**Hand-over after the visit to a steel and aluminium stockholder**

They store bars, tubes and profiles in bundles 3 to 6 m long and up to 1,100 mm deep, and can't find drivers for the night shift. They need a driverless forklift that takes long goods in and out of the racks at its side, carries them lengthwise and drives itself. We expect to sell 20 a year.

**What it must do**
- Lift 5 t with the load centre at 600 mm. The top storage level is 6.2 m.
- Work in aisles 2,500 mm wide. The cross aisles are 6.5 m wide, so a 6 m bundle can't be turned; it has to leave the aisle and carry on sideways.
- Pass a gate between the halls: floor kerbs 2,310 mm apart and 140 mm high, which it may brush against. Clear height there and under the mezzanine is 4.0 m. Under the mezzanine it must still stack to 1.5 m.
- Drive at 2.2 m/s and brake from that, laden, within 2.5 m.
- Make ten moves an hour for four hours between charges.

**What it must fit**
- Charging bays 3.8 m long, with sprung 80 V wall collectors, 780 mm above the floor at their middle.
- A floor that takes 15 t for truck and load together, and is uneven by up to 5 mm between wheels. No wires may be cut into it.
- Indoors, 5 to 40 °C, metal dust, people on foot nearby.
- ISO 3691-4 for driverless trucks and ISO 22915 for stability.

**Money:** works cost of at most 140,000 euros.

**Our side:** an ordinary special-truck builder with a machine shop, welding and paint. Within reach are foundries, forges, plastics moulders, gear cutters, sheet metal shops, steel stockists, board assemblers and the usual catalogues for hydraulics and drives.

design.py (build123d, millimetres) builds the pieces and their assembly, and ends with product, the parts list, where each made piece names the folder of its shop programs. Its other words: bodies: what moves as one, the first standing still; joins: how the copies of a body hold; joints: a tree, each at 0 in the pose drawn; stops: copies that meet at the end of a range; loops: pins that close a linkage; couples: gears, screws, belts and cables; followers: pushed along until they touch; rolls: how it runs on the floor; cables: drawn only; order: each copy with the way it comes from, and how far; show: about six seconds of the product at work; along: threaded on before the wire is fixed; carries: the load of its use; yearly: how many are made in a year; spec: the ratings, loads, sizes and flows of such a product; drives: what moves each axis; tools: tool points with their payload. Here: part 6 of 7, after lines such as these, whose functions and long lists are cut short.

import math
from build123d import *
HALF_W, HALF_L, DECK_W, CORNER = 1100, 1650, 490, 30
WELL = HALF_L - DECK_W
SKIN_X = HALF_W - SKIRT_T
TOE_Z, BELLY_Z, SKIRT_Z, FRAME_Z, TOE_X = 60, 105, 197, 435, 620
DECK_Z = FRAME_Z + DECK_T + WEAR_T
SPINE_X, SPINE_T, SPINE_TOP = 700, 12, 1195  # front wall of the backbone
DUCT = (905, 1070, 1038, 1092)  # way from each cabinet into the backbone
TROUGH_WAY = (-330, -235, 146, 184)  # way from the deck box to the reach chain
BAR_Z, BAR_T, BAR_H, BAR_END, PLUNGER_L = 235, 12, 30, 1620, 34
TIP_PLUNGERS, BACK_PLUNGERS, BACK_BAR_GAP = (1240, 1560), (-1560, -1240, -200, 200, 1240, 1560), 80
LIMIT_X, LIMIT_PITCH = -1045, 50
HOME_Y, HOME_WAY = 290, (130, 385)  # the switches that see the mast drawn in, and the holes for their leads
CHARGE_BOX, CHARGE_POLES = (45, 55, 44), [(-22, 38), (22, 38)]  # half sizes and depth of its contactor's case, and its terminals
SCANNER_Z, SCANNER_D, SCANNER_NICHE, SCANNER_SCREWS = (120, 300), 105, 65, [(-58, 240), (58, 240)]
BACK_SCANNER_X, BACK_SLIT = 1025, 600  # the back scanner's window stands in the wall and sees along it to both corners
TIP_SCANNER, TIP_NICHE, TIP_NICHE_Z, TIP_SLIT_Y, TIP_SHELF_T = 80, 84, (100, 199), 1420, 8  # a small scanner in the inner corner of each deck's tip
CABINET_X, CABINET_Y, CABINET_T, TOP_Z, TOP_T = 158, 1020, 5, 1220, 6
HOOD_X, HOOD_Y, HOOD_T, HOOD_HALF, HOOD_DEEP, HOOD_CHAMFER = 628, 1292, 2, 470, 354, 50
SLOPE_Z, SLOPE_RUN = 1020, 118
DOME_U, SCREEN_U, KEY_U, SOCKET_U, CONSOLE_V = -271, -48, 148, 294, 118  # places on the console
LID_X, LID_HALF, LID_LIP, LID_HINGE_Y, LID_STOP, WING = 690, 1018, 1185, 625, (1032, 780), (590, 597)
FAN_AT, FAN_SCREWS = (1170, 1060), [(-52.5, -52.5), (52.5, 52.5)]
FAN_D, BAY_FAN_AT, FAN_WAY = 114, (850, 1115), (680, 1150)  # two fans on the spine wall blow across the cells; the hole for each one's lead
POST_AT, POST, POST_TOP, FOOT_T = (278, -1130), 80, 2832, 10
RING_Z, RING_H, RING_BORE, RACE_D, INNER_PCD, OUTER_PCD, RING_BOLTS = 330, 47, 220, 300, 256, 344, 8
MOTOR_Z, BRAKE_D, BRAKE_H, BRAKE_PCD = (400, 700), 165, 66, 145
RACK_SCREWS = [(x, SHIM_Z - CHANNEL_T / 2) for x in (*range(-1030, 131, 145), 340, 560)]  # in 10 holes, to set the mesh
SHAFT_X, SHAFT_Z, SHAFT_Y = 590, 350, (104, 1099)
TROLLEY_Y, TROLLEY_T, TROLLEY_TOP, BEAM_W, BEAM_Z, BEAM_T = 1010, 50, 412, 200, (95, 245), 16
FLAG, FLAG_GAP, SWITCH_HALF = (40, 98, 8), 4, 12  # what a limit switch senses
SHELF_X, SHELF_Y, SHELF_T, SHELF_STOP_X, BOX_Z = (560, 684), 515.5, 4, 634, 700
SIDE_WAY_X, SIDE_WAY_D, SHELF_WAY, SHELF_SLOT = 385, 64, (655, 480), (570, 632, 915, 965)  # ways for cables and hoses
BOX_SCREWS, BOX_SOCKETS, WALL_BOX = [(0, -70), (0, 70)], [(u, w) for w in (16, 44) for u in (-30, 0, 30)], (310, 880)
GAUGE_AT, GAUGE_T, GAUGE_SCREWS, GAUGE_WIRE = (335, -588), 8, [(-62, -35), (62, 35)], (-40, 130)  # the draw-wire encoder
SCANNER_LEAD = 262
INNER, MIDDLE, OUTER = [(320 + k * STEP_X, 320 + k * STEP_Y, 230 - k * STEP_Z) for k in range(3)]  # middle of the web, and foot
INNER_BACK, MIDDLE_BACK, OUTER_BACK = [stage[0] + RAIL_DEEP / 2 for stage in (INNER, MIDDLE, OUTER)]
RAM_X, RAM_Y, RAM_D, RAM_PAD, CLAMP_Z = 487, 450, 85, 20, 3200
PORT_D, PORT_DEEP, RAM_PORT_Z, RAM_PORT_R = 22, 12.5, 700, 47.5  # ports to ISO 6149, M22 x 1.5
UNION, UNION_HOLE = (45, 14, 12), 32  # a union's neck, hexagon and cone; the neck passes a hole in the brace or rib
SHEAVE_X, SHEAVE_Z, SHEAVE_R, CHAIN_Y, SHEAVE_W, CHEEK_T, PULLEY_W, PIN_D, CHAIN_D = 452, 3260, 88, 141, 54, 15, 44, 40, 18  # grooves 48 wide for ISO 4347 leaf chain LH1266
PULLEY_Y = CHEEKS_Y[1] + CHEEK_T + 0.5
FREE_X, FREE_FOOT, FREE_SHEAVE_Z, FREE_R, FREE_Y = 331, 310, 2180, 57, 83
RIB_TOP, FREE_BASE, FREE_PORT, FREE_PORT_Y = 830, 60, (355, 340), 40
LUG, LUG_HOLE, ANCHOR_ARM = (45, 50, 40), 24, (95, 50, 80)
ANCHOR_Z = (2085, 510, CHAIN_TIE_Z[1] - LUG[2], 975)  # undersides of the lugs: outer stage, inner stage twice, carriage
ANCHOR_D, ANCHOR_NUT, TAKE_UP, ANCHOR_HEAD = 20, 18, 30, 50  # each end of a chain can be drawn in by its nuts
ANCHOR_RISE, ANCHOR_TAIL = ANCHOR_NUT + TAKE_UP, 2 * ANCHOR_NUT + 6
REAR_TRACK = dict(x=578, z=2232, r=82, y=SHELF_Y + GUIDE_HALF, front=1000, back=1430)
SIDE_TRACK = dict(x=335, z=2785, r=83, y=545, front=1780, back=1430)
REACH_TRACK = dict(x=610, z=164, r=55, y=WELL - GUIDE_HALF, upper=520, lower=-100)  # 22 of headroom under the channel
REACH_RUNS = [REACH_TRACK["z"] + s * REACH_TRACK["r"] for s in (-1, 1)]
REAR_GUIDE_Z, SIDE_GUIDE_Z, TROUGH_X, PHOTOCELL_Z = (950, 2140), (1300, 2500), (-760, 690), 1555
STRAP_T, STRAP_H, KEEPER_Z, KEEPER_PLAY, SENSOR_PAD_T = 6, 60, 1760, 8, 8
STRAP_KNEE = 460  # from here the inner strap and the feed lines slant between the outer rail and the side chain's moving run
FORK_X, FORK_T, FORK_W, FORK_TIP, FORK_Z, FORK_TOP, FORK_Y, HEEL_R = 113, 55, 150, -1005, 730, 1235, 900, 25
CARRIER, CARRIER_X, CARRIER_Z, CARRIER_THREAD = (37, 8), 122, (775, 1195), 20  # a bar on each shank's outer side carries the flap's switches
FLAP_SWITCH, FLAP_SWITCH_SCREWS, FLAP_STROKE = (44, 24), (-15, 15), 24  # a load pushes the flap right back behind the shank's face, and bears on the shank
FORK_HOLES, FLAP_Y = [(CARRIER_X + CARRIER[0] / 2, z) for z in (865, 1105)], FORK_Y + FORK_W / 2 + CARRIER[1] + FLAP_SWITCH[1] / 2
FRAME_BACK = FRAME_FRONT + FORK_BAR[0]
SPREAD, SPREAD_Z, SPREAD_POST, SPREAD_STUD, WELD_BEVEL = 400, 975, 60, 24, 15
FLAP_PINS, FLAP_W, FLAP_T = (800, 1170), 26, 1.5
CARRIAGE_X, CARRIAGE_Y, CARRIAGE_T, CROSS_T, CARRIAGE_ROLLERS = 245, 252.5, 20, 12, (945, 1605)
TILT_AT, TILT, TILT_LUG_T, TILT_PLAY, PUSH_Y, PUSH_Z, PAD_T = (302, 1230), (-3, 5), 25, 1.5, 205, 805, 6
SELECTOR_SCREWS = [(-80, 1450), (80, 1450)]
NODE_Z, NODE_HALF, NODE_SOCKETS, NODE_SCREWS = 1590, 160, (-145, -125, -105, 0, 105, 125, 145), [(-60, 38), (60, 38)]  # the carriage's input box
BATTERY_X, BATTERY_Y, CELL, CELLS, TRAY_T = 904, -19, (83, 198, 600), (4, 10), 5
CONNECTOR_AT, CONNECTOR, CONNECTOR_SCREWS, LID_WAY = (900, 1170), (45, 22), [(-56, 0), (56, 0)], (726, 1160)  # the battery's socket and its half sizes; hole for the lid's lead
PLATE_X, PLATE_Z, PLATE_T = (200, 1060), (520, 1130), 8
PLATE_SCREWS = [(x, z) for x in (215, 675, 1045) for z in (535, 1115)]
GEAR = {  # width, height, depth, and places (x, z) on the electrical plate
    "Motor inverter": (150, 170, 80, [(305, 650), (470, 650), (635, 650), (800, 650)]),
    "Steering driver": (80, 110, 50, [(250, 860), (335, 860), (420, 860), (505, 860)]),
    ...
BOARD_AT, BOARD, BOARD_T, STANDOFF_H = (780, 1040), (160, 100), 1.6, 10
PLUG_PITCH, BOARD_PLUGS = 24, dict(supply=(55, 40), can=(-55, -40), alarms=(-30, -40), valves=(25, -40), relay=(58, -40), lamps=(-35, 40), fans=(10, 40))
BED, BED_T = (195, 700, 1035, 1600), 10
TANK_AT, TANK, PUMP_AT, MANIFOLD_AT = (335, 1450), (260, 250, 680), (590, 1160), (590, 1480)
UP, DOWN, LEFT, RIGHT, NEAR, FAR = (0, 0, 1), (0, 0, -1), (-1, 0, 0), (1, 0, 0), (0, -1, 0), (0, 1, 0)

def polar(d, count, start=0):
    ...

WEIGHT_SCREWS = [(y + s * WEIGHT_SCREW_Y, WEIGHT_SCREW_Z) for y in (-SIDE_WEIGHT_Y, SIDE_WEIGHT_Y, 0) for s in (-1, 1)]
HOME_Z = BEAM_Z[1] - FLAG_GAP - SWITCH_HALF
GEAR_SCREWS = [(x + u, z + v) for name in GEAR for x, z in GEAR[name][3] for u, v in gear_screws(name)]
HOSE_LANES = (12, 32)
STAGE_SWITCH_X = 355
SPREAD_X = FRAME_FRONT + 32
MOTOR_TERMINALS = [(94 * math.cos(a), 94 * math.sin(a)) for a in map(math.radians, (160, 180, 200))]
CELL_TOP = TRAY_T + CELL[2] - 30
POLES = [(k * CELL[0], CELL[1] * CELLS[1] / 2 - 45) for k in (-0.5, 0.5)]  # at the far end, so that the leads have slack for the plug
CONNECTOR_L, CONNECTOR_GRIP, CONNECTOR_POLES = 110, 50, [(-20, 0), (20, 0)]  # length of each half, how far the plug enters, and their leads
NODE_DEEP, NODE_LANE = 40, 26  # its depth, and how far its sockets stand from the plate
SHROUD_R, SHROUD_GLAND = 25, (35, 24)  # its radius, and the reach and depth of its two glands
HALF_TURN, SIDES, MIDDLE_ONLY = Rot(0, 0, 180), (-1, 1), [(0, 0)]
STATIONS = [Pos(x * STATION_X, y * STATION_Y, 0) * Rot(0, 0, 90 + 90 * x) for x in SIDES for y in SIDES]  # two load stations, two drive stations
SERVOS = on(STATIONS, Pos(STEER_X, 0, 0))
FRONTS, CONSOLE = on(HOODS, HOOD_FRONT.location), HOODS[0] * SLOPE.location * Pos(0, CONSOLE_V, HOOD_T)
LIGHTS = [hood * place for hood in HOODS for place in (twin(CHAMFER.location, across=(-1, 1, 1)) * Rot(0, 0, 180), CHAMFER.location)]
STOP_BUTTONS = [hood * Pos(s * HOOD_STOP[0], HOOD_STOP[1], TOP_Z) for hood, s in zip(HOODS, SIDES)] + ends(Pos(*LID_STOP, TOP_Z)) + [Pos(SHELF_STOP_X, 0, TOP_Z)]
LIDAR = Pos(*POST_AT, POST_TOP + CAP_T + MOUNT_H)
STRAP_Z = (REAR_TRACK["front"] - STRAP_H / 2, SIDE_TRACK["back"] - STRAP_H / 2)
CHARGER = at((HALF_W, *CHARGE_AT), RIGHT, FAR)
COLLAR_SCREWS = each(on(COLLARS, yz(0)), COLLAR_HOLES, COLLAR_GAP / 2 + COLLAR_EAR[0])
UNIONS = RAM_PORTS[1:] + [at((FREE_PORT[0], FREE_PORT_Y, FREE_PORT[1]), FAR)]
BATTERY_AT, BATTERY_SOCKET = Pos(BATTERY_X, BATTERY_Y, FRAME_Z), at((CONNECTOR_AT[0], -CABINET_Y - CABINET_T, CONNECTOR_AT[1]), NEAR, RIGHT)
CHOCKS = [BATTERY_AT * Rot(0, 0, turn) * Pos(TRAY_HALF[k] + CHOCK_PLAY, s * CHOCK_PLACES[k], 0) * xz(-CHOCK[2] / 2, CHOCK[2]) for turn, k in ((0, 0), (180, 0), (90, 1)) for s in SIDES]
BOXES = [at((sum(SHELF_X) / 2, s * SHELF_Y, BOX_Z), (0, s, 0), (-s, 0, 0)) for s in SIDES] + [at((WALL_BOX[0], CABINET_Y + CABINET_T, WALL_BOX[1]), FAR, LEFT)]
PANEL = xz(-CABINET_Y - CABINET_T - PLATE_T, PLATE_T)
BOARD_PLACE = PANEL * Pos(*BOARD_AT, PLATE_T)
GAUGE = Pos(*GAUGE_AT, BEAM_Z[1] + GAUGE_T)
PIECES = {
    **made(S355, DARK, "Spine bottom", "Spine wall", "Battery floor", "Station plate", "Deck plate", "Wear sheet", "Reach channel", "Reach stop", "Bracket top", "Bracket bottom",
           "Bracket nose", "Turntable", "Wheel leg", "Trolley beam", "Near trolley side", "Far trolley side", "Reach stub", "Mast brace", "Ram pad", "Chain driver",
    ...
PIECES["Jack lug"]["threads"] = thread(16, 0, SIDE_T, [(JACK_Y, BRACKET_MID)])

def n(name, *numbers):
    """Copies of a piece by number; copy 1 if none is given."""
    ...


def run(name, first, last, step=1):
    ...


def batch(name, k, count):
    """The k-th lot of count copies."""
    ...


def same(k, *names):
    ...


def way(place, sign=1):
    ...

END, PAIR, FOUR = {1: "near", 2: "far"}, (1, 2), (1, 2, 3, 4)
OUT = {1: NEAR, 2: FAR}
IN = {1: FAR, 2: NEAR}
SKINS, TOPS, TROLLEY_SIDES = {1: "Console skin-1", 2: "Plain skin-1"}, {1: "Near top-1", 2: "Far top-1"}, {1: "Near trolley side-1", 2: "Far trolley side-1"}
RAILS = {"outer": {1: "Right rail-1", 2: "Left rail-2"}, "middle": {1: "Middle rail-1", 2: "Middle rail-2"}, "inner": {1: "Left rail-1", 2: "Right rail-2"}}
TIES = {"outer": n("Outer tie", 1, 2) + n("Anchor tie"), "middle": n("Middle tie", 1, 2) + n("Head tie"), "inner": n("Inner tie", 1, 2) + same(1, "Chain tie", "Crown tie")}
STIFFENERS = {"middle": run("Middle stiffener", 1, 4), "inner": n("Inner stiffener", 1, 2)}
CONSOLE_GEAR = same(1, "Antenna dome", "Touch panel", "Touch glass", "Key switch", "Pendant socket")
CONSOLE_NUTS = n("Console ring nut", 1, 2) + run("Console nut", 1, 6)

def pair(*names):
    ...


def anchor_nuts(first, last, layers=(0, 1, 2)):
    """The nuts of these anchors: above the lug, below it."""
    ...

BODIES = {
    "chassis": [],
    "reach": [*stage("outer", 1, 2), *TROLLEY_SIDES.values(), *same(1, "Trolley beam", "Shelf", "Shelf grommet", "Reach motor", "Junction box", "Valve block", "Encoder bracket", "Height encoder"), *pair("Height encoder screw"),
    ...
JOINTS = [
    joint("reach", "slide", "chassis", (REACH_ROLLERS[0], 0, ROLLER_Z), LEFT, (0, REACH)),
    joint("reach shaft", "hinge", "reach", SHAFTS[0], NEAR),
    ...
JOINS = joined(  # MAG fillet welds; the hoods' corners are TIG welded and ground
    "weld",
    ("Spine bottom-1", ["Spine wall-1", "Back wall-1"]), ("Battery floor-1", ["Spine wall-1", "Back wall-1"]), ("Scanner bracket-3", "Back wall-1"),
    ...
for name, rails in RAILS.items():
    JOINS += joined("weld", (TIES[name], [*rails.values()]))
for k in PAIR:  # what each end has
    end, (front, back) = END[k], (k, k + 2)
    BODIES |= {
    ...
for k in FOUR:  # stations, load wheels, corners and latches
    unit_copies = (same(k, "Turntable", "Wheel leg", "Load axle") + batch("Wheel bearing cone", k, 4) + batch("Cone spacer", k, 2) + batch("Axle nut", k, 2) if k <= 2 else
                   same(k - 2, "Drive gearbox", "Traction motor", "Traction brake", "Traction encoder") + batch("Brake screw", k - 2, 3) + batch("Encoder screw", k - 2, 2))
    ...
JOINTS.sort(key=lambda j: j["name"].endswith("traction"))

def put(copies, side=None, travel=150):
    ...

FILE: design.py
def along(copies, *path):
    """Put in along several straight moves, listed from its place outward."""
    return [{**put(copies)[0], "path": [list(move) for move in path]}]


def one_by_one(copies, side, travel=150):
    return [step for copy in copies for step in put(copy, side, travel)]


def per_end(steps):
    return [step for k in PAIR for step in steps(k)]


def group(name, steps, side=None, travel=300):
    """Built aside, then put in as one."""
    return [{"group": name, "steps": steps}] + put("@" + name, side, travel)


def stage_steps(name, pads):
    return put(RAILS[name][1]) + put(RAILS[name][2], FAR) + put(TIES[name], RIGHT) + put(STIFFENERS[name], RIGHT) + per_end(lambda k: put(f"Strap pad-{pads[k - 1]}", OUT[k]))


def anchor_steps(name, copies, first):
    """Each anchor comes from above with its lock nut on; two nuts follow from below."""
    last = first + len(copies) - 1
    steps = [step for j, copy in enumerate(n(name, *copies), first) for step in group(f"anchor {j}", put(copy) + put(f"Anchor nut-{j}", DOWN), UP, 130)]
    return steps + put(anchor_nuts(first, last, [1]), DOWN, 45) + put(anchor_nuts(first, last, [2]), DOWN, 27)


def stub_steps(numbers, side):
    return put(n("Roller stub", *numbers), side, 20) + put(n("Mast roller", *numbers), side, 25)


def end_screws(name, lot, k):
    """The two screws of a chain's end bracket; each lot of four serves both ends."""
    return batch(name, lot, 4)[k - 1::2]


def channel_steps(k):
    return group(f"{END[k]} channel", put(f"Reach channel-{k}") + put([f"Top strip-{k}", f"Reach stop-{k + 2}"], IN[k]) + put(n("Stop screw", k + 4, k + 6), IN[k]), LEFT, 2300)


def chassis_steps():
    return (put("Spine bottom-1") + put("Spine wall-1", LEFT) + put("Back wall-1", RIGHT) + put("Scanner bracket-3", RIGHT) + put("Beam shield-3", UP, 400)
            + put(pair("Side weight") + n("Middle weight"), UP, 1200) + put(run("Weight screw", 1, len(WEIGHT_SCREWS)), LEFT) + put("Battery floor-1", UP)
            + per_end(lambda k: put(f"Well wall-{k}", OUT[k], 500) + channel_steps(k) + put(f"Chain trough-{k}", DOWN) + one_by_one(same(k, "Tip plate", "Scanner shelf"), LEFT)
                      + put(n("Station plate", k, k + 2), UP) + put(f"End wall-{k}", OUT[k]) + put(f"Scanner bracket-{k}", OUT[k]) + put(f"Beam shield-{k}", DOWN) + put(n("Jack lug", k, k + 2), OUT[k])
                      + one_by_one(same(k, "Deck plate", "Wear sheet", "Cabinet floor", "Cabinet wall", "Side panel"), UP, 800) + put(batch("Latch keeper", k, 2), UP))
            + put(run("Battery chock", 1, len(CHOCKS)) + n("Pump bed"), UP) + put("Back panel-1", RIGHT) + put(pair("Wing gusset"), LEFT) + put(TOPS.values(), UP))


def station_steps(k):
    steps = put(same(k, "Slewing ring", "Slewing gear"), DOWN, 400) + put(batch("Ring screw", k, RING_BOLTS) + batch("Station dowel", k, 2) + batch("Station dowel", k + 4, 2), DOWN)
    if k <= 2:
        unit_steps = put(f"Turntable-{k}") + put(f"Wheel leg-{k}", DOWN) + put(f"Load axle-{k}", RIGHT)
        for j, side, inward in ((2 * k - 1, LEFT, RIGHT), (2 * k, RIGHT, LEFT)):
            bearing = lambda i: same(i, "Wheel bearing cup", "Wheel bearing cone")
            wheel = put(f"Load wheel-{j}") + put(f"Load tyre-{j}", side) + put(bearing(2 * j - 1), inward) + put(f"Wheel seal-{j}", inward) + put(f"Cone spacer-{j}", side) + put(bearing(2 * j), side)
            unit_steps += group(f"load wheel {j}", wheel, side) + put(f"Axle nut-{j}", side) + put(f"Hub cap-{j}", side)
    else:
        j = k - 2
        unit_steps = (put(same(j, "Drive gearbox", "Drive hub", "Traction motor")) + put(f"Traction brake-{j}", UP) + put(batch("Brake screw", j, 3), UP) + put(f"Traction encoder-{j}", UP)
                      + put(batch("Encoder screw", j, 2), UP) + group(f"drive wheel {j}", put(f"Drive wheel-{j}") + put(f"Drive tyre-{j}", RIGHT), RIGHT) + put(batch("Wheel screw", j, 6), RIGHT))
    key_side = RIGHT if k <= 2 else LEFT
    servo = (put(same(k, "Steering servo", "Servo shaft")) + put(f"Servo bracket-{k}", UP) + put(batch("Servo screw", k, 4), UP) + put(f"Key-{k + 4}", key_side, 30)
             + one_by_one(n("Steering pinion", k) + same(k + 2, "Pinion washer", "Pinion screw"), UP))
    return (steps + group(f"wheel unit {k}", unit_steps, DOWN, 850) + put(batch("Table screw", k, RING_BOLTS), DOWN, 45)
            + group(f"steering drive {k}", servo, DOWN, 400) + put(batch("Servo bracket screw", k, 4), DOWN, 40))


def scanner_steps(k, side):
    return put(same(k, "Safety scanner", "Scanner window"), side) + put(batch("Scanner screw", k, 2), side)


def trolley_steps():
    return (put("Trolley beam-1") + per_end(lambda k: put(TROLLEY_SIDES[k], OUT[k]) + put(n("Reach stub", k, k + 2) + same(k, "Chain driver", "Switch flag", "Pinion guard"), OUT[k])
                                            + put(RAILS["outer"][k], LEFT) + put(f"Switch flag-{k + 2}", OUT[k]))
            + put(TIES["outer"], RIGHT) + put(pair("Mast brace"), RIGHT, 300) + put(pair("Anchor arm", "Collar seat"), RIGHT) + put(pair("Ram pad") + n("Encoder bracket") + n("Switch flag", 5, 6), UP)
            + put("Shelf-1", UP) + put("Shelf grommet-1", NEAR, 30) + per_end(lambda k: put(f"Rear guide-{k}", OUT[k]) + stub_steps([k], IN[k]) + put(n("Reach roller", k, k + 2), OUT[k]))
            + per_end(lambda k: put(f"Reach chain bracket-{k + 2}", OUT[k]) + put(end_screws("Chain end screw", 1, k), DOWN) + put(f"Chain end bracket-{k}", LEFT, 60) + put(end_screws("Guide screw", 2, k), OUT[k]))
            + put(["Reach motor-1", "Reach output-1"], RIGHT, 300) + put(run("Reach motor screw", 1, 4), UP, 40)
            + per_end(lambda k: group(f"{END[k]} shaft", put(f"Half shaft-{k}") + put(f"Key-{k}", DOWN), OUT[k], 1000) + put(same(k, "Shaft bearing inner ring", "Shaft bearing outer ring"), OUT[k])
                      + put(f"Key-{k + 2}", DOWN, 12) + one_by_one(same(k, "Reach pinion", "Pinion washer", "Pinion screw"), OUT[k]))
            + put(["Junction box-1", "Valve block-1"], RIGHT) + per_end(lambda k: put(batch("Box screw", k, 2), IN[k], 25))
            + put("Height encoder-1", UP) + put(pair("Height encoder screw"), UP)
            + put(same(5, "Stop button", "Stop button head"), UP) + put("Button nut-5", DOWN, 60))


def ram_steps(k):
    """A lift ram goes into its seat from the side, and the cap is screwed on."""
    s = SIDES[k - 1]
    out = way(COLLAR_SCREWS[2 * k - 1])
    return along(same(k, "Lift ram barrel", "Lift ram rod"), (15, 15 * s, 0), (0, 400 * s, 0)) + put(f"Ram collar-{k}", out) + put(batch("Collar screw", k, 2), out)


def strap_steps(name, lot, k):
    steps = put(f"{name}-{k}") + put(f"Chain end bracket-{2 * lot - 2 + k}", OUT[k]) + put(end_screws("Chain end screw", lot, k), IN[k])
    return group(f"{END[k]} {name.lower()}", steps, OUT[k], 200)


def mast_steps():
    middle = stage_steps("middle", (1, 2)) + per_end(lambda k: stub_steps([k + 2], IN[k]) + stub_steps([k + 4], OUT[k]))
    inner = (stage_steps("inner", (3, 4)) + put(run("Anchor lug", 1, 4) + n("Ram seat"), LEFT) + put(pair("Ram rib"), LEFT) + put("Ram saddle-1", LEFT)
             + per_end(lambda k: stub_steps([k + 6], OUT[k])) + anchor_steps("Chain anchor", FOUR, 3))
    sheave = lambda name, k, bush, side, travel: group(f"{name} {k}", put(f"{name}-{k}") + put(f"Sheave bush-{bush}", FAR), side, travel)
    free_ram = (put(same(1, "Free ram barrel", "Free ram rod")) + per_end(lambda k: sheave("Free sheave", k, k + 2, OUT[k], 60)) + put("Free sheave pin-1", NEAR, 250) + put("Pin circlip-3", FAR, 20))
    yoke = (put("Yoke plate-1") + put("Yoke bar-1", RIGHT) + put(run("Sheave cheek", 1, 4), DOWN)
            + per_end(lambda k: sheave("Main sheave", k, k, DOWN, 200) + put(f"Main sheave pin-{k}", IN[k], 145) + put(f"Hose pulley-{k}", OUT[k]) + put(f"Pin circlip-{k}", OUT[k], 20)))
    carriage = (put("Lower cross plate-1") + per_end(lambda k: put(f"Carriage side-{k}", OUT[k])) + put("Upper cross plate-1", UP) + put(n("Anchor lug", 5, 6) + pair("Tilt cheek"), RIGHT) + put("Guide arm-1", LEFT)
                + per_end(lambda k: one_by_one(same(k, "Side guide", "Chain keeper"), OUT[k]) + put(f"Sensor pad-{k}", LEFT) + stub_steps([k + 8, k + 10], OUT[k]) + put(same(k, "Tilt cylinder barrel", "Tilt cylinder plunger"), RIGHT))
                + per_end(lambda k: put(f"Chain end bracket-{k + 6}", RIGHT, 60) + put(end_screws("Guide screw", 3, k), IN[k]))
                + put(run("Tilt cylinder screw", 1, 8), RIGHT) + anchor_steps("Chain anchor", (5, 6), 7) + put(same(1, "Selector valve", "Input box") + pair("Photocell"), LEFT)
                + put(pair("Selector screw", "Input box screw"), LEFT) + group("fork frame", fork_frame_steps())[:1] + along("@fork frame", (0, 0, 28), (-300, 0, 0))
                + per_end(lambda k: put(f"Tilt pin-{k}", IN[k], 80) + put(f"Pin circlip-{k + 3}", OUT[k], 20)))
    return (trolley_steps() + group("middle stage", middle, DOWN, 3600) + group("inner stage", inner, DOWN, 3700) + group("yoke", yoke, RIGHT) + put(run("Yoke screw", 1, 6), RIGHT)
            + per_end(ram_steps) + put(pair("Ram foot screw"), DOWN, 220) + put(pair("Ram head screw"), UP) + put(["Port plug-1", "Ram union-2"], NEAR) + put(n("Ram union", 1, 3), FAR)
            + per_end(lambda k: strap_steps("Middle strap", 2, k) + strap_steps("Inner strap", 3, k)) + put(run("Strap screw", 1, 8), LEFT)
            + group("carriage", carriage, UP, 3000) + put(pair("Carriage stop"), UP) + put(run("Carriage stop screw", 1, 4), RIGHT)
            + group("free ram", free_ram)[:1] + along("@free ram", (0, 0, 800), (-10, 0, 0), (0, 0, 2700)) + put("Free ram nut-1", DOWN, 30) + put("Ram union-4", FAR, 70) + anchor_steps("Long chain anchor", PAIR, 1)
            + per_end(lambda k: put(f"Limit switch-{k + 2}", OUT[k]) + put(batch("Switch screw", k + 2, 2), OUT[k]) + put(same(k, "Rear energy chain", "Side energy chain"), UP, 1500)))


def fork_frame_steps():
    return (put("Lower fork bar-1") + put(pair("Fork rail") + n("Spread post"), UP) + put("Upper fork bar-1", UP) + put(n("Fork rail", 3, 4), UP) + put(pair("Tilt lug", "Frame ear"), RIGHT)
            + put(run("Backrest post", 1, 4), LEFT) + put("Backrest top-1", UP) + put(pair("Backrest slant"), LEFT) + put(pair("Thrust pad"), RIGHT)
            + per_end(lambda k: put(f"Tilt bush-{k}", IN[k], 40) + put(same(k, "Spread cylinder barrel", "Spread cylinder rod"), OUT[k], 1100))
            + per_end(lambda k: group(f"{END[k]} fork", put(same(k, "Fork", "Rod lug") + n("Fork hook", k, k + 2)) + put(f"Switch carrier-{k}", OUT[k]) + put(batch("Carrier screw", k, 2), OUT[k])
                                      + put(batch("Flap switch", k, 2) + batch("Flap plunger", k, 2), OUT[k]) + put(batch("Flap switch screw", k, 4), OUT[k])
                                      + put(f"Load flap-{k}", LEFT) + put(batch("Flap screw", k, 2), LEFT), OUT[k]) + put(f"Spread nut-{k}", OUT[k])))


def hood_steps(k):
    left, right = (LEFT, RIGHT) if k == 1 else (RIGHT, LEFT)
    steps = (put(SKINS[k]) + put(f"Left cheek-{k}", left) + put(f"Right cheek-{k}", right) + put(batch("Hood facet", k, 2), OUT[k]) + one_by_one([f"Hood boss-{k}", f"Strut stud-{2 * k}"], RIGHT)
             + put(batch("Light cover", k, 2), OUT[k]) + [step for j in (2 * k - 1, 2 * k) for step in put(f"Light strip-{j}", way(LIGHTS[j - 1], -1), 30)]
             + put(batch("Latch housing", k, 2) + batch("Latch spindle", k, 2) + n("Grip", k), OUT[k]) + put(batch("Latch nut", k, 2) + batch("Grip nut", k, 2), IN[k])
             + put(batch("Latch tongue", k, 2), IN[k]) + put(batch("Tongue screw", k, 2), IN[k]) + cover_steps(k, [k]) + strut_steps(k))
    if k == 1:
        steps += put(CONSOLE_GEAR, way(CONSOLE)) + put(CONSOLE_NUTS, way(CONSOLE, -1), 60)
    return steps


def cover_steps(k, buttons):
    return (put(batch("Fixed leaf", k, 2) + batch("Moving leaf", k, 2) + n("Stop button", *buttons) + n("Stop button head", *buttons), UP)
            + put(batch("Cover hinge nut", k, 4) + n("Button nut", *buttons), DOWN, 60))


def strut_steps(k):
    """The gas spring and its foot go onto the hood; the foot is screwed down from below once the hood is on."""
    spring = put(f"Strut foot-{k}") + put(f"Strut stud-{2 * k - 1}", RIGHT) + put(same(k, "Hood strut tube", "Hood strut rod"), RIGHT) + put(f"Strut clip-{2 * k - 1}", RIGHT)
    return group(f"gas spring {k}", spring, RIGHT, 60) + put(f"Strut clip-{2 * k}", RIGHT)


def lid_steps():
    """The lid comes down with its gas spring; the spring's lower stud is then screwed to the wall from the far cabinet."""
    spring = put("Wall stud-1") + put(same(1, "Lid strut tube", "Lid strut rod"), NEAR) + put("Strut clip-6", NEAR)
    lid = (put("Battery lid-1") + put("Lid tube-1", DOWN) + put("Lid rib-1", FAR) + put("Strut stud-5", FAR) + cover_steps(3, [3, 4]) + put(pair("Button shroud"), DOWN, 60)
           + group("lid spring", spring, FAR, 60) + put("Strut clip-5", FAR))
    return group("lid", lid, UP, 400) + put(batch("Frame hinge nut", 3, 4), DOWN, 20) + put("Wall stud screw-1", FAR)


def corner_steps(k):
    out, inward = OUT[2 - k % 2], RIGHT if k <= 2 else LEFT
    bracket = (put(f"Bracket bottom-{k}") + put(same(k, "Bracket base", "Bracket nose"), UP) + put(f"Bracket top-{k}", UP) + put(f"Corner roller-{k}", [-v for v in inward])
               + put(f"Corner pin-{k}", UP) + put(batch("Keeper screw", k, 2), UP))
    return (group(f"corner {k}", bracket, out) + put(run("Bracket bolt", k, 16, 4), out)
            + group(f"jack {k}", put(f"Jack screw-{k}") + put(f"Jack nut-{k}", [-v for v in inward]), inward, 70))


GEAR_COPIES = [copy for name in GEAR for copy in run(name, 1, len(GEAR[name][3]))]


def cabinet_steps():
    return (put("Electrical plate-1", NEAR, 700) + put(run("Plate screw", 1, len(PLATE_SCREWS)) + GEAR_COPIES + run("Standoff", 1, 4), NEAR, 700) + put(run("Unit screw", 1, len(GEAR_SCREWS)), NEAR, 700)
            + put(same(1, "Battery socket", "Lid grommet", "Fan grommet"), NEAR, 700) + put(pair("Socket screw"), NEAR, 700) + put(["Blanking plate-1", "Fan grommet-2"], FAR, 700) + put(n("Socket screw", 3, 4), FAR, 700)
            + put("Controller board-1", NEAR, 700) + put(run("Board screw", 1, 4), NEAR, 700) + per_end(lambda k: put(same(k, "Cable duct", "Fan"), OUT[k], 800))
            + put("Charging contacts-1", RIGHT) + along(run("Contacts screw", 1, 4), (-100, 0, 0), (0, -700, 0)) + put(pair("Battery fan"), LEFT) + put(run("Battery fan screw", 1, 4), RIGHT, 40)
            + put(run("Duct screw", 1, 4), LEFT) + put(run("Fan screw", 1, 4), RIGHT) + put(["Pump unit-1", "Junction box-2"], FAR, 700) + put(batch("Box screw", 3, 2), NEAR) + along(run("Pump screw", 1, 4), (0, 0, 600), (0, 700, 0))
            + put(same(1, "Oil tank", "Manifold"), UP, 800) + put(run("Tank screw", 1, 4) + pair("Manifold screw"), UP, 40))


def reach_steps():
    """The tracks are shimmed and the mast is rolled into its channels; then each rack slides in below its pinion and is lifted into mesh."""
    return (put(n("Limit switch", 5, 6), LEFT) + put(run("Switch screw", 9, 12), LEFT) + put(pair("Track shim"), LEFT, 2200) + put(pair("Track strip"), LEFT, 2200) + put(run("Strip screw", 1, 6), DOWN, 40)
            + per_end(lambda k: put(f"Tie rail-{k}", DOWN, 200) + put(batch("Tie rail screw", k, 3), IN[k]) + put(f"Reach chain bracket-{k}", UP, 60) + put(end_screws("Guide screw", 1, k), IN[k])
                      + [{"put": n("Reach energy chain", k), "in_place": "threaded"}])
            + group("mast", mast_steps(), LEFT, 2300) + put(pair("Reach stop"), LEFT)
            + per_end(lambda k: along(f"Rack-{k}", (0, 0, -11), (-1900, 0, 0)) + put(batch("Rack screw", k, len(RACK_SCREWS)), IN[k], 105) + put(n("Stop screw", k, k + 2), IN[k])
                      + put(f"Limit switch-{k}", IN[k]) + put(batch("Switch screw", k, 2), IN[k])))


def skirt_steps():
    return (scanner_steps(1, NEAR) + scanner_steps(2, FAR) + scanner_steps(3, RIGHT)
            + per_end(lambda k: put(same(k, "Tip scanner", "Tip scanner window"), LEFT)) + put(run("Tip scanner screw", 1, 4), DOWN, 40) + [step for k in FOUR for step in corner_steps(k)]
            + per_end(lambda k: put(f"Skirt-{k}", OUT[k], 600)) + put("Back skirt-1", RIGHT) + put(run("Skirt screw", 1, 4) + run("Plunger switch", 1, 4), LEFT)
            + put(run("Skirt screw", 5, 12) + run("Plunger switch", 5, 10), RIGHT) + put(pair("Tip contact bar"), LEFT) + put(pair("Back contact bar"), RIGHT)
            + put(run("Bar screw", 1, 4), LEFT) + put(run("Bar screw", 5, 10), RIGHT))


ORDER = (
    chassis_steps() + cabinet_steps() + [step for k in FOUR for step in station_steps(k)] + reach_steps() + skirt_steps()
    + put(same(1, "Battery tray", "Battery cells"), UP, 900) + put("Battery plug-1", FAR, 60) + lid_steps()
    + put("Post grommet-1", UP) + group("post", put("Post foot-1") + put("Post-1", UP) + put(pair("Post gusset"), NEAR) + put("Post cap-1", UP), UP) + put(run("Post screw", 1, 4), UP) + put(run("Post nut", 1, 4), DOWN, 20)
    + put(same(1, "Lidar mount", "Lidar housing", "Lidar window", "Lidar cap"), UP) + put(run("Lidar screw", 1, 4), UP)
    + per_end(lambda k: group(f"{END[k]} hood", hood_steps(k), UP, 900) + put(batch("Frame hinge nut", k, 4), DOWN, 20) + put(batch("Hood foot screw", k, 2), DOWN, 500))
)


# ---------------------------------------------------------------- cables, hoses and leaf chains
POWER, SIGNAL, HOSE, LEAF_CHAIN = "#e8701a rubber", "black rubber", "black rubber", "blackened steel"
HOSE_D, HOSE_R = 16, 55  # SAE 100R18, DN10, 210 bar; it may bend to R51
CORE_D, LANE_Z, DECK_LANE = 7, 385, 1258  # chain cables in the near reach chain; height of the leads over the counterweight; where leads drop to a reach chain

def cable(d, finish, *way_points, bend=None):
    """Points (x, y, z) or (x, y, z, bend radius); a body's name among them carries the points after it. Corners are bent to 3.3 d."""
    body, knots = "chassis", []
    for p in way_points:
        if isinstance(p, str):
            body = p
        else:
            knots.append((body, Vector(*tuple(p)[:3]), (*p, bend or 3.3 * d)[3]))
    legs = [(b[1] - a[1]).normalized() for a, b in zip(knots, knots[1:])]
    through = []
    for (body, p, r), before, after in zip(knots, legs[:1] + legs, legs + legs[-1:]):
        back = r * math.tan(math.radians(before.get_angle(after)) / 2)
        for spot, heading in ((p - before * back, before), (p + after * back, after)):
            if not through or math.dist(through[-1][1], spot) > 1:
                through.append([body, [round(v, 1) for v in spot], [round(v, 4) for v in heading]])
    return {"d": d, "finish": finish, "through": through}


def hose(*way_points):
    return cable(HOSE_D, HOSE, *way_points, bend=HOSE_R)


def side(s, *points):
    """Points of the far end, at the end s."""
    return [p if isinstance(p, str) else (p[0], s * p[1], *p[2:]) for p in points]


def plug(name, k, row, copy=0):
    """The k-th plug in the lower (-1) or upper (1) row of a unit on the electrical plate."""
    w, h, d, places = GEAR[name]
    return (PANEL * Pos(places[copy][0] + PLUG_PITCH * (k - (w // 30 - 1) / 2), places[copy][1] + row * (h / 2 - 18), PLATE_T + d)).position


def board_plug(name):
    return (BOARD_PLACE * Pos(*BOARD_PLUGS[name], STANDOFF_H + BOARD_T + 7)).position


def socket(box, k, row):
    """The k-th socket at the lower (-1) or upper (1) end of a junction box, and the point 60 out from it."""
    return [(box * Pos(BOX_SOCKETS[k][0], row * v, BOX_SOCKETS[k][1])).position for v in (105, 165)]


def lead(start, y):
    """Straight out of a plug, to a plane in front of the units."""
    return [start, (start.X, -y, start.Z)]


def jumper(d, finish, a, b, y):
    return cable(d, finish, *lead(a, y), *lead(b, y)[::-1])


def backbone(start, y, k, stop):
    """From a plug down the k-th lane of the near duct, and up the far one to a height."""
    x, lane = DUCT[0] + 16 + 24 * k, (DUCT[2] + DUCT[3]) / 2
    return [*lead(start, y), (x, -y, 720), (x, -lane, 560), (x, -lane, LANE_Z), (x, lane, LANE_Z), (x, lane, stop)]


def spur(start, y, x, to):
    """From a plug down the near duct, and along the backbone above the other leads as far as y = to."""
    return [*lead(start, y), (x, -y, 720), (x, -DUCT[2] - 8, 560), (x, -DUCT[2] - 8, LANE_Z + 17), (x, to, LANE_Z + 17)]


def into(place, depth, run_in=60):
    """The last two points of a lead that enters a unit from behind."""
    return [(place * Pos(0, 0, -z)).position for z in (depth + run_in, depth)]


def over(track, y, body):
    """Round the bend of a standing energy chain, from its back run to its front run."""
    return [body, *[(track["x"] + s * track["r"], y, track["z"] + track["r"], track["r"]) for s in (1, -1)]]


def deck_lane(offset):
    """How far out a lead comes down, to turn into a reach chain that much off its middle."""
    return DECK_LANE + offset


def reach_way(s, offset, x):
    """From the deck way into a reach chain, out through the trolley's side and up onto the beam."""
    y, r, (low, high), lane = REACH_TRACK["y"] + offset, REACH_TRACK["r"], REACH_RUNS, deck_lane(offset)
    turn, z, out = TROUGH_WAY[0] + 38 + offset, (TROUGH_WAY[2] + TROUGH_WAY[3]) / 2, SIDE_WAY_X - offset
    return side(s, (x, lane, z), (turn, lane, z, r), (turn, y, z, r), (REACH_TRACK["lower"] - 105, y, z), (REACH_TRACK["lower"] - 50, y, low), f"{END[(3 + s) // 2]} reach chain",
                (REACH_TRACK["x"] + r, y, low, r), (REACH_TRACK["x"] + r, y, high, r), "reach", (out, y, high), (out, 960, high), (out, 850 - offset, 262))


def trolley_lead(finish, lane, start, x, *ending):
    """From a plug through one of the six lanes of the near reach chain."""
    offset = (lane - 2.5) * (CORE_D + 0.4)
    across = [] if x == start.X else [(x, -deck_lane(offset), start.Z)]
    return cable(CORE_D, finish, *lead(start, deck_lane(offset)), *across, *reach_way(-1, offset, x), *ending)


def pulley_way(s, lane):
    """Up the back of the mast, over a hose pulley and down to the inner stage."""
    y = PULLEY_Y + HOSE_LANES[lane]
    return side(s, (SHEAVE_X + SHEAVE_R, y + 100, SHELF_SLOT_Z), (SHEAVE_X + SHEAVE_R, y, SHELF_SLOT_Z), *over(SHEAVE, y, "main lift"), "inner stage", (SHEAVE_X - SHEAVE_R, y, 640))


def carriage_way(s, lane, port, *ending):
    """On from a hose pulley, under the inner rail's foot, up its front, behind the side chain's moving run and through the chain; it rises on the carriage at y = port."""
    y, z, x, track_y = PULLEY_Y + HOSE_LANES[lane], INNER[2] - 39 + 14 * lane, INNER[0] - 58, SIDE_TRACK["y"] + 10 - 20 * lane
    front, rise, level, knee = SIDE_TRACK["x"] - SIDE_TRACK["r"], 386 - 14 * lane, 1315 + 14 * lane, STRAP_KNEE + STRAP_T / 2
    return pulley_way(s, lane) + side(s, (380, y, 500), (380, y, z), (380, 300, z), (x, 300, z), (x, rise, z), (x, rise, level), (x, knee, level), (x + track_y - knee, track_y, level),
                                      (SIDE_TRACK["x"] + SIDE_TRACK["r"], track_y, level), *over(SIDE_TRACK, track_y, f"{END[(3 + s) // 2]} side chain"), "carriage",
                                      (front, track_y, SIDE_TRACK["front"]), (front, track_y, 1250 + 12 * lane), (228, 400, 1250 + 12 * lane), (228, port, 1250 + 12 * lane), *(ending or [(228, port, PORT_Z)]))


SHEAVE, FREE_WHEEL = dict(x=SHEAVE_X, z=SHEAVE_Z, r=SHEAVE_R), dict(x=FREE_X, z=FREE_SHEAVE_Z, r=FREE_R)
PORT_Z, SHELF_SLOT_Z, BLOCK_Y, BLOCK_TOP = SELECTOR_SCREWS[0][1] - 28, (SHELF_SLOT[2] + SHELF_SLOT[3]) / 2, SHELF_Y + 45, BOX_Z + 90
INVERTER, DRIVER, SAFETY, COMPUTER, SWITCH, TERMINALS, CONTACTOR, RELAY = ("Motor inverter", "Steering driver", "Safety controller", "Vehicle computer", "Network switch", "Terminal block", "Main contactor", "Valve relay")
NODE_X, NODE_END, NODE_FOOT, ANCHOR_TOP = CARRIAGE_X - NODE_LANE, NODE_HALF + 12, NODE_Z - 42, ANCHOR_RISE + ANCHOR_HEAD
TROLLEY_BOX, FAR_BOX = BOXES[0], BOXES[2]
NOSES = [(union * Pos(0, 0, sum(UNION))).position for union in UNIONS]
CHARGE_PLUGS = [(CHARGER * Pos(u, v, -CHARGE_BOX[2] - 12)).position for u, v in (*CHARGE_POLES, (0, 0))]
GLAND_Z, FLAP_LEAD_X, FLAP_LEAD_Z = TOP_Z - SHROUD_GLAND[1], CARRIER_X + 29, FORK_TOP - 13

CABLES = [  # 80 V rail: battery to its plug, socket to contactor and fuse
    *[cable(18, POWER, *[(BATTERY_AT * Pos(x, y, CELL_TOP + rise)).position for rise in (25, 120)], (BATTERY_X + x, -500, FRAME_Z + CELL_TOP + 120), "battery plug",
            *into(BATTERY_SOCKET * Pos(*pole), CABINET_T + CONNECTOR_L, 130)) for (x, y), pole in zip(POLES, CONNECTOR_POLES)],
    *[jumper(18, POWER, (BATTERY_SOCKET * Pos(*pole, CONNECTOR_L - CABINET_T)).position, end, 1200) for pole, end in zip(CONNECTOR_POLES, (plug(CONTACTOR, 0, 1), plug("Main fuse", 0, 1)))],
    jumper(18, POWER, plug("Main fuse", 0, -1), plug(CONTACTOR, 1, 1), 1170), jumper(16, POWER, plug(CONTACTOR, 1, -1), plug(INVERTER, 3, -1, 3), 1170),
    jumper(16, POWER, plug(CONTACTOR, 0, -1), plug(INVERTER, 2, -1, 3), 1195),
    *[jumper(16, POWER, plug(INVERTER, a, -1, k + 1), plug(INVERTER, b, -1, k), y) for k in range(3) for a, b, y in ((1, 3, 1170), (0, 2, 1190))],
    # charging plate: both poles, and the lead for its pilot and its contactor's coil
    *[cable(d, finish, *lead(start, -end.Y), *[(x, end.Y, end.Z) for x in turns], end) for (d, finish, start, turns), end in zip(
        ((16, POWER, plug(CONTACTOR, 0, 1), [900]), (16, POWER, plug("Main fuse", 0, -1), []), (6, SIGNAL, plug(SAFETY, 0, -1), [700])), CHARGE_PLUGS)],
    jumper(10, POWER, plug(CONTACTOR, 1, -1), plug("Steering fuse", 0, 1), 1150), jumper(10, POWER, plug("Steering fuse", 0, -1), plug(DRIVER, 1, -1, 3), 1205),
    jumper(10, POWER, plug(CONTACTOR, 0, -1), plug(DRIVER, 0, -1, 3), 1150),
    *[jumper(10, POWER, plug(DRIVER, pole, -1, k + 1), plug(DRIVER, pole, -1, k), 1120 + 14 * pole) for k in range(3) for pole in (0, 1)],
    jumper(8, POWER, plug(CONTACTOR, 1, 1), plug("Control fuse", 0, 1), 1135), jumper(8, POWER, plug("Control fuse", 0, -1), plug("Converter", 3, -1), 1125),
    jumper(8, POWER, plug(CONTACTOR, 0, 1), plug("Converter", 2, -1), 1145),
    # 24 V rail, buses and the safety chain
    jumper(8, SIGNAL, plug("Converter", 3, 1), plug(TERMINALS, 0, -1), 1135), jumper(6, SIGNAL, plug(TERMINALS, 0, 1), board_plug("supply"), 1105),
    *[jumper(6, SIGNAL, plug(TERMINALS, 1, 1), plug(name, 1, 1), 1150 + 8 * k) for k, name in enumerate((SWITCH, COMPUTER, SAFETY))],
    jumper(6, SIGNAL, plug(COMPUTER, 4, -1), plug(SWITCH, 0, -1), 1140), jumper(6, SIGNAL, plug(COMPUTER, 3, -1), board_plug("can"), 1150),
    jumper(6, SIGNAL, plug(COMPUTER, 0, -1), plug(SAFETY, 3, -1), 1150), jumper(6, SIGNAL, plug(COMPUTER, 2, -1), plug(TERMINALS, 0, -1), 1125),
    *[jumper(6, SIGNAL, plug(SAFETY, 3, -1), plug(CONTACTOR, 2, row), 1160 + 8 * row) for row in SIDES],  # the contactor's mirror contact and its coil
    jumper(6, SIGNAL, plug(SAFETY, 1, -1), plug(RELAY, 0, 1), 1178), jumper(8, SIGNAL, board_plug("relay"), plug(RELAY, 1, 1), 1135),  # the valves' supply runs through the relay
    jumper(6, SIGNAL, plug(SAFETY, 2, -1), plug(DRIVER, 1, 1), 1150), *[jumper(6, SIGNAL, plug(DRIVER, 1, 1, k), plug(DRIVER, 1, 1, k + 1), 1110) for k in range(3)],
    jumper(6, SIGNAL, plug(DRIVER, 1, 1, 3), plug(INVERTER, 0, 1, 3), 1140), *[jumper(6, SIGNAL, plug(INVERTER, 0, 1, k), plug(INVERTER, 0, 1, k + 1), 1140) for k in range(3)],
    # trunks to the far junction box: 24 V, lamps, fans and valves; the safety circuits
    cable(12, SIGNAL, *backbone(plug(TERMINALS, 2, -1), 1160, 5, 1110), (WALL_BOX[0] + 30, 1069, 1110), socket(FAR_BOX, 3, 1)[0]),
    cable(12, SIGNAL, *backbone(plug(SAFETY, 0, 1), 1210, 1.85, 1085), (WALL_BOX[0] - 30, 1041, 1085), socket(FAR_BOX, 2, 1)[0]),
    # pump and reach motors
    cable(22, POWER, *backbone(plug(INVERTER, 4, 1, 1), 1215, 0, 1050), (PUMP_AT[0], 1385, 1050), (PUMP_AT[0], 1385, 765), (PUMP_AT[0], PUMP_AT[1] + 135, 765)),
    *[trolley_lead(POWER, k, start, start.X, *side(-1, (SHELF_WAY[0] + 2 * u, 760, 256), (SHELF_WAY[0] + 2 * u, 600, 256), (SHELF_WAY[0] + u, 600, SHELF_WAY[1] + v),
                                                    (SHELF_WAY[0] + u, 320, SHELF_WAY[1] + v), (SHAFT_X + u, 240, 660 + v), (SHAFT_X + u, 130, 660 + v)))
      for k, (u, v) in enumerate(polar(9, 3)) for start in [plug(INVERTER, 4, 1) + Vector(u, 0, v)]],
    # trunks to the trolley's junction box: the reach motor's brake and encoder; the safety circuits; 24 V, CAN and the valve coils
    *[trolley_lead(SIGNAL, k, start, min(start.X, 410), *side(-1, *[(488 + 14 * k, y, z) for y, z in ((800, 256), (560, 256), (560, 430))]), *socket(TROLLEY_BOX, k, -1)[::-1])
      for k, start in enumerate((plug(INVERTER, 2, 1), plug(SAFETY, 3, 1), plug(TERMINALS, 2, 1)), 3)],
    # on the trolley: brake and encoder, stop button, valves, trunk to the carriage's input box and on to its valves, height encoder and its wire
    cable(8, SIGNAL, "reach", socket(TROLLEY_BOX, 3, 1)[0], (592, -BLOCK_Y, SHELF_SLOT_Z - 12), (592, -300, SHELF_SLOT_Z - 12), (SHAFT_X + 2, -120, 990), (SHAFT_X + 2, 0, 990), (SHAFT_X + 2, 0, SHAFT_Z + 560)),
    cable(6, SIGNAL, "reach", socket(TROLLEY_BOX, 1, 1)[0], (620, -531.5, SHELF_SLOT_Z + 10), (620, -100, SHELF_SLOT_Z + 10), *into(STOP_BUTTONS[4], 44)),
    cable(8, SIGNAL, "reach", socket(TROLLEY_BOX, 4, 1)[0], (620, -BLOCK_Y, SHELF_SLOT_Z - 12), (625, -300, SHELF_SLOT_Z - 12), (650, 0, 1010), (620, 400, SHELF_SLOT_Z - 12), (620, 545, SHELF_SLOT_Z - 12), (620, 545, BLOCK_TOP)),
    cable(10, SIGNAL, "reach", socket(TROLLEY_BOX, 3, 1)[0], (590, -BLOCK_Y, SHELF_SLOT_Z), (590, -440, SHELF_SLOT_Z), *carriage_way(-1, 1, 215, (NODE_X, 215, NODE_Z - 15), (NODE_X, NODE_END, NODE_Z - 15))),
    cable(8, SIGNAL, "carriage", (NODE_X, 0, NODE_FOOT), (NODE_X, 0, SELECTOR_SCREWS[0][1] + 62)),
    cable(6, SIGNAL, "reach", *socket(TROLLEY_BOX, 0, -1), (470, -531.5, 500), (470, GAUGE_AT[1], BEAM_Z[1] + GAUGE_T + 80), (GAUGE * Pos(64, 0, 80)).position),
    cable(2, "stainless steel", "reach", (GAUGE * Pos(GAUGE_WIRE[0], 0, GAUGE_WIRE[1])).position, "carriage", (GAUGE_AT[0] + GAUGE_WIRE[0], GAUGE_AT[1] + 2.5, KEEPER_Z + STRAP_H / 2)),
    # back scanner, the inner ends of the back contact bars, and the reach's home switches
    cable(6, SIGNAL, *spur(plug(SAFETY, 3, 1), 1175, BACK_SCANNER_X - 21, 0), (BACK_SCANNER_X - 21, 0, SCANNER_LEAD, 18), (BACK_SCANNER_X, 0, SCANNER_LEAD)),
    cable(5, SIGNAL, *spur(plug(SAFETY, 2, 1), 1140, 1060, BACK_PLUNGERS[2]), (1060, BACK_PLUNGERS[2], BAR_Z), (SKIN_X - 12, BACK_PLUNGERS[2], BAR_Z)),
    cable(5, SIGNAL, *[(x, y, z) for y, turn in zip(BACK_PLUNGERS[2:4], (1, -1)) for x, z in [(SKIN_X - 12, BAR_Z), (1066, BAR_Z), (1066, 320)][::turn]]),
    *[cable(5, SIGNAL, *spur(plug(SAFETY, k, 1), 1192 + 8 * k, 935 + 10 * k, s * HOME_WAY[0]), *side(s, (780, *HOME_WAY), (SPINE_X - 8, *HOME_WAY), (SPINE_X - 8, HOME_WAY[0], HOME_Z), (SPINE_X - 8, HOME_Y - 47, HOME_Z)))
      for k, s in enumerate(SIDES)],
    # lidar, console, and the stop buttons on the lid
    cable(8, SIGNAL, *lead(plug(SWITCH, 0, 1), 1200), (POST_AT[0], -1200, 1130), (*POST_AT, 1165), LIDAR.position),
    *[cable(6, SIGNAL, *lead(start, 1230), (HOOD_X + u, -1255, 1170), "near hood", (HOOD_X + u, -1350, 1150), *into(CONSOLE * Pos(u, 0, 0), depth)) for start, u, depth in (
        (plug(SWITCH, 1, -1), DOME_U, 14), (plug(COMPUTER, 4, 1), SCREEN_U, 40), (plug("Converter", 0, 1), KEY_U, 45),
        (plug(SAFETY, 1, -1), SOCKET_U - 4, 20), (plug(COMPUTER, 3, 1), SOCKET_U + 4, 20))],
    cable(6, SIGNAL, *lead(plug(SAFETY, 2, 1), 1185), (LID_WAY[0], -1185, LID_WAY[1]), (LID_WAY[0], -970, LID_WAY[1]), "lid", (745, -840, 1182), (800, -LID_STOP[1], 1182),
          (900, -LID_STOP[1], GLAND_Z), (LID_STOP[0] - SHROUD_GLAND[0], -LID_STOP[1], GLAND_Z)),
    cable(6, SIGNAL, "lid", *[(LID_STOP[0], s * (LID_STOP[1] - SHROUD_GLAND[0]), GLAND_Z) for s in SIDES]),
    jumper(8, SIGNAL, board_plug("valves"), plug(TERMINALS, 2, 1), 1115),
    *[jumper(5, SIGNAL, board_plug(name), plug(TERMINALS, 1, -1), 1100 + 7 * k) for k, name in enumerate(("lamps", "fans", "alarms"))],
    cable(8, SIGNAL, *socket(FAR_BOX, 4, 1), (520, 1250, 1055), (MANIFOLD_AT[0] - 25, MANIFOLD_AT[1] + 25, 1000), (MANIFOLD_AT[0] - 25, MANIFOLD_AT[1] + 25, DECK_Z + BED_T + 195)),
    # oil: tank, pump, manifold, reach chain, valve block, rams
    cable(34, HOSE, (418, TANK_AT[1] - TANK[1] / 2, 925), (418, PUMP_AT[1], 925, 105), (PUMP_AT[0] - 60, PUMP_AT[1], 925)),
    hose((PUMP_AT[0] + 60, PUMP_AT[1], 925), (730, PUMP_AT[1], 925), (730, MANIFOLD_AT[1], 925), (730, MANIFOLD_AT[1], 540), (MANIFOLD_AT[0] + 55, MANIFOLD_AT[1], 540)),
    hose((565, MANIFOLD_AT[1] - 60, 560), (565, 1300, 560), (350, deck_lane(-9), 560), *reach_way(1, -9, 350), (647, 760, 256), (647, 550, 256), (647, 550, BOX_Z - 90)),
    hose((390, TANK_AT[1] - 100, 1112), (390, deck_lane(9), 1112), *reach_way(1, 9, 390), (535, 800, 256), (535, 550, 256), (535, 550, 400), (597, 550, 500), (597, 550, BOX_Z - 90)),
    hose("reach", (647, SHELF_Y + 70, BOX_Z), (647, 650, BOX_Z), (RAM_X, 650, RAM_PORT_Z), NOSES[2]),
    hose("reach", *NOSES[:2]),
    hose("reach", (582, BLOCK_Y, BLOCK_TOP), (582, BLOCK_Y, SHELF_SLOT_Z), (582, 440, SHELF_SLOT_Z), *pulley_way(1, 0),
         (FREE_PORT[0], PULLEY_Y + HOSE_LANES[0], FREE_PORT[1]), NOSES[3]),
    cable(10, HOSE, "reach", (596, BLOCK_Y, BLOCK_TOP), (596, BLOCK_Y, SHELF_SLOT_Z), (596, 440, SHELF_SLOT_Z), *carriage_way(1, 1, 20)),
    cable(10, HOSE, "reach", (608, BLOCK_Y, BLOCK_TOP), (608, BLOCK_Y, SHELF_SLOT_Z + 10), (608, 300, SHELF_SLOT_Z + 10), (608, 0, 1050), (600, -330, 1000), *carriage_way(-1, 0, 38)[1:]),
]
for k, s in zip(PAIR, SIDES):  # what each end has
    end, station = END[k], STATIONS[k + 1]

    def supply(j, x, y, z):
        """The start of a 24 V lead, from the near cabinet's units or the far cabinet's box, to a point."""
        start = (plug(SAFETY, j % 3, -1) if j < 5 else board_plug("lamps" if j < 7 else "fans")) if k == 1 else None
        return [*(lead(start, min(y, 1240)) if start else socket(FAR_BOX, j % 6, -1 if j < 4 else 1)), (x, s * y, z)]

    def motor_lead(d, finish, plug_k, lane, place, apex):
        """Hangs in a loop over the steering axis."""
        start, tip = plug(INVERTER, plug_k, 1, 4 - k), (station * place).position
        first = [*lead(start, 1200), (start.X, -1200, apex)] if k == 1 else backbone(start, 1130 + 4 * d, lane, apex)
        return cable(d, finish, *first, f"steering {k + 2}", (tip.X, tip.Y, apex), tip)

    def servo_lead(j, x):
        start, tip = plug(DRIVER, 0, 1, 2 * k - 2 + j), (SERVOS[k - 1 + 2 * j] * Pos(265, 0, 250)).position
        first = [*lead(start, 1275), (x, -1275, 600)] if k == 1 else [*backbone(start, 1150 + 14 * j, 4, 1080 + 60 * j), (x, 1275, 1080 + 60 * j)]
        return cable(12, POWER, *first, (x, s * 1275, 350), (tip.X, tip.Y, 350), tip)

    CABLES += [
        motor_lead(22, POWER, 4, 1, Pos(*MOTOR_TERMINALS[1], MOTOR_Z[1] + 22), 1020), motor_lead(8, SIGNAL, 3, 2.5, Pos(55, 0, MOTOR_Z[1] + BRAKE_H), 960),
        motor_lead(8, SIGNAL, 2, 3, Pos(0, 0, MOTOR_Z[1] + BRAKE_H + 52), 930), servo_lead(0, 215), servo_lead(1, 270),
        cable(6, SIGNAL, *supply(0, 243, 1275, 560), *side(s, (243, 1275, SCANNER_LEAD), (0, 1450, SCANNER_LEAD), (0, HALF_L - 8 - SCANNER_D, SCANNER_LEAD))),
        cable(6, SIGNAL, *supply(0, 255, 1235, 560), *side(s, (255, 1235, 262), (150, 1188, 262), (-985, 1188, 262), (-985, 1188, 124), (TIP_SCANNER - SKIN_X, 1188, 124))),
        cable(5, SIGNAL, *supply(1, 235, 1222, 560), *side(s, (235, 1222, 210), (LIMIT_X + 75, 1210, BAR_Z - 8), (LIMIT_X + 75, WELL - 8, BAR_Z), (LIMIT_X + 47, WELL - 8, BAR_Z))),
        *[cable(5, SIGNAL, *supply(j, x, 1210, 560), *side(s, (x, 1210, BAR_Z + 12), (w * 1062, 1195, BAR_Z + 12), (w * 1062, TIP_PLUNGERS[0], BAR_Z), (w * (SKIN_X - 12), TIP_PLUNGERS[0], BAR_Z)))
          for j, x, w in ((2, 215, -1), (3, 405, 1))],
        *[cable(5, SIGNAL, *side(s, *[(w * x, y, BAR_Z) for y, turn in zip(TIP_PLUNGERS, (1, -1)) for x in (SKIN_X - 12, 1062)[::turn]])) for w in SIDES],
        cable(6, SIGNAL, *supply(4, 240, 1250, 1150), f"{end} hood", (230, s * 1350, 1130), *into(STOP_BUTTONS[k - 1], 44, 50)),
        *[cable(5, SIGNAL, *supply(5 + j, x, 1250, 1185), f"{end} hood", (x, s * 1350, 1170), (x, s * 1570, 1100), *into(light * Pos(0, SLOPE_Z - 50, 0), 8 - HOOD_T, 30))
          for j, (x, light) in enumerate(zip((198, 1058)[::-s], LIGHTS[2 * k - 2:2 * k]))],
        cable(5, SIGNAL, *supply(7, 1000, 1170, 1160), *side(s, (1077, FAN_AT[0], 1160), (1077, FAN_AT[0], FAN_AT[1] + 60))),
        cable(5, SIGNAL, *supply(7, FAN_WAY[0], 1170, FAN_WAY[1]), (FAN_WAY[0], s * (BAY_FAN_AT[0] + 60), FAN_WAY[1])),
        # through the rear chain to the stage's limit switch
        cable(6, SIGNAL, "reach", *(socket(TROLLEY_BOX, 5, 1) if k == 1 else [(660, REAR_TRACK["y"], BLOCK_TOP)]),
              *side(s, (660, REAR_TRACK["y"], REAR_GUIDE_Z[0]), *over(REAR_TRACK, REAR_TRACK["y"], f"{end} rear chain"), "main lift",
                    (496, REAR_TRACK["y"], 915), (440, 527, 915), (440, 527, STRAP_Z[0] + SWITCH_HALF), (STAGE_SWITCH_X + 47, 527, STRAP_Z[0] + SWITCH_HALF))),
        # on the carriage: hoses from the selector valve to the tilt and spread cylinders; leads from the input box to their stroke sensors
        *[cable(d, finish, "carriage", *side(s, *start, (start[-1][0], y, z), (x, y, z), (x, y, 1000), (x, PUSH_Y, 900), (x, PUSH_Y, PUSH_Z + 39)))
          for d, finish, x, y, z, start in ((8, HOSE, 310, 155, 1225, [(214, 66, 1466), (214, 155, 1466)]), (5, SIGNAL, 325, 145, 1240, [(NODE_X, 145, NODE_FOOT)]))],
        *[cable(d, finish, "carriage", *side(s, *start, (start[-1][0], y, 1240), "tilt", (226, y, 1190), *ending, (SPREAD_X + 21, port, SPREAD_Z + 21)))
          for d, finish, y, start, ending, port in ((5, SIGNAL, 105, [(NODE_X, 105, NODE_FOOT)], [(226, 105, 1020)], 105), (8, HOSE, 95, [(214, 66, 1440), (214, 95, 1440)], [(226, 95, 1020)], 95),
                                                    (8, HOSE, 115, [(214, 66, 1452), (214, 115, 1452)], [(226, 115, 1012), (226, 490, 1012)], 525))],
        cable(5, SIGNAL, "carriage", *side(s, (208, SIDE_TRACK["y"] - 8, PHOTOCELL_Z), (208, 460, PHOTOCELL_Z), (NODE_X, 300, NODE_Z + 15), (NODE_X, NODE_END, NODE_Z + 15))),
        cable(5, SIGNAL, "carriage", *side(s, (NODE_X, 125, NODE_FOOT), (NODE_X, 125, 1330), "tilt", (200, 420, 1300), f"{end} spread", (FRAME_BACK + 6, 850, 1250), (FRAME_BACK + 6, 950, FLAP_LEAD_Z),
                                           (FRAME_BACK + 6, FLAP_Y, FLAP_LEAD_Z), (FLAP_LEAD_X, FLAP_Y, FLAP_LEAD_Z), (FLAP_LEAD_X, FLAP_Y, FLAP_PINS[1] + FLAP_SWITCH[0] / 2))),
        cable(5, SIGNAL, f"{end} spread", *side(s, *[(FLAP_LEAD_X, FLAP_Y, z - w * FLAP_SWITCH[0] / 2) for z, w in zip(FLAP_PINS, SIDES)])),
        # leaf chains BL666, 190 kN
        cable(CHAIN_D, LEAF_CHAIN, "reach", *side(s, (SHEAVE_X + SHEAVE_R, CHAIN_Y, ANCHOR_Z[0] + ANCHOR_ARM[2] + ANCHOR_TOP), *over(SHEAVE, CHAIN_Y, "main lift"), "inner stage",
                                                  (INNER_BACK - LUG_HOLE, CHAIN_Y, ANCHOR_Z[1] + LUG[2] + ANCHOR_TOP))),
        cable(CHAIN_D, LEAF_CHAIN, "inner stage", *side(s, (INNER_BACK - LUG_HOLE, FREE_Y, ANCHOR_Z[2] + LUG[2] + ANCHOR_TOP), "free lift", (FREE_X + FREE_R, FREE_Y, FREE_SHEAVE_Z - FREE_R),
                                                        *over(FREE_WHEEL, FREE_Y, "free lift")[1:], "carriage", (FREE_X - FREE_R, FREE_Y, ANCHOR_Z[3] + LUG[2] + ANCHOR_TOP))),
    ]

product = {
    "name": "Autonomous side-loading forklift, 5 t",
    "yearly": 20,
    "pieces": PIECES,
    "bodies": BODIES,
    "joins": JOINS,
    "joints": JOINTS,
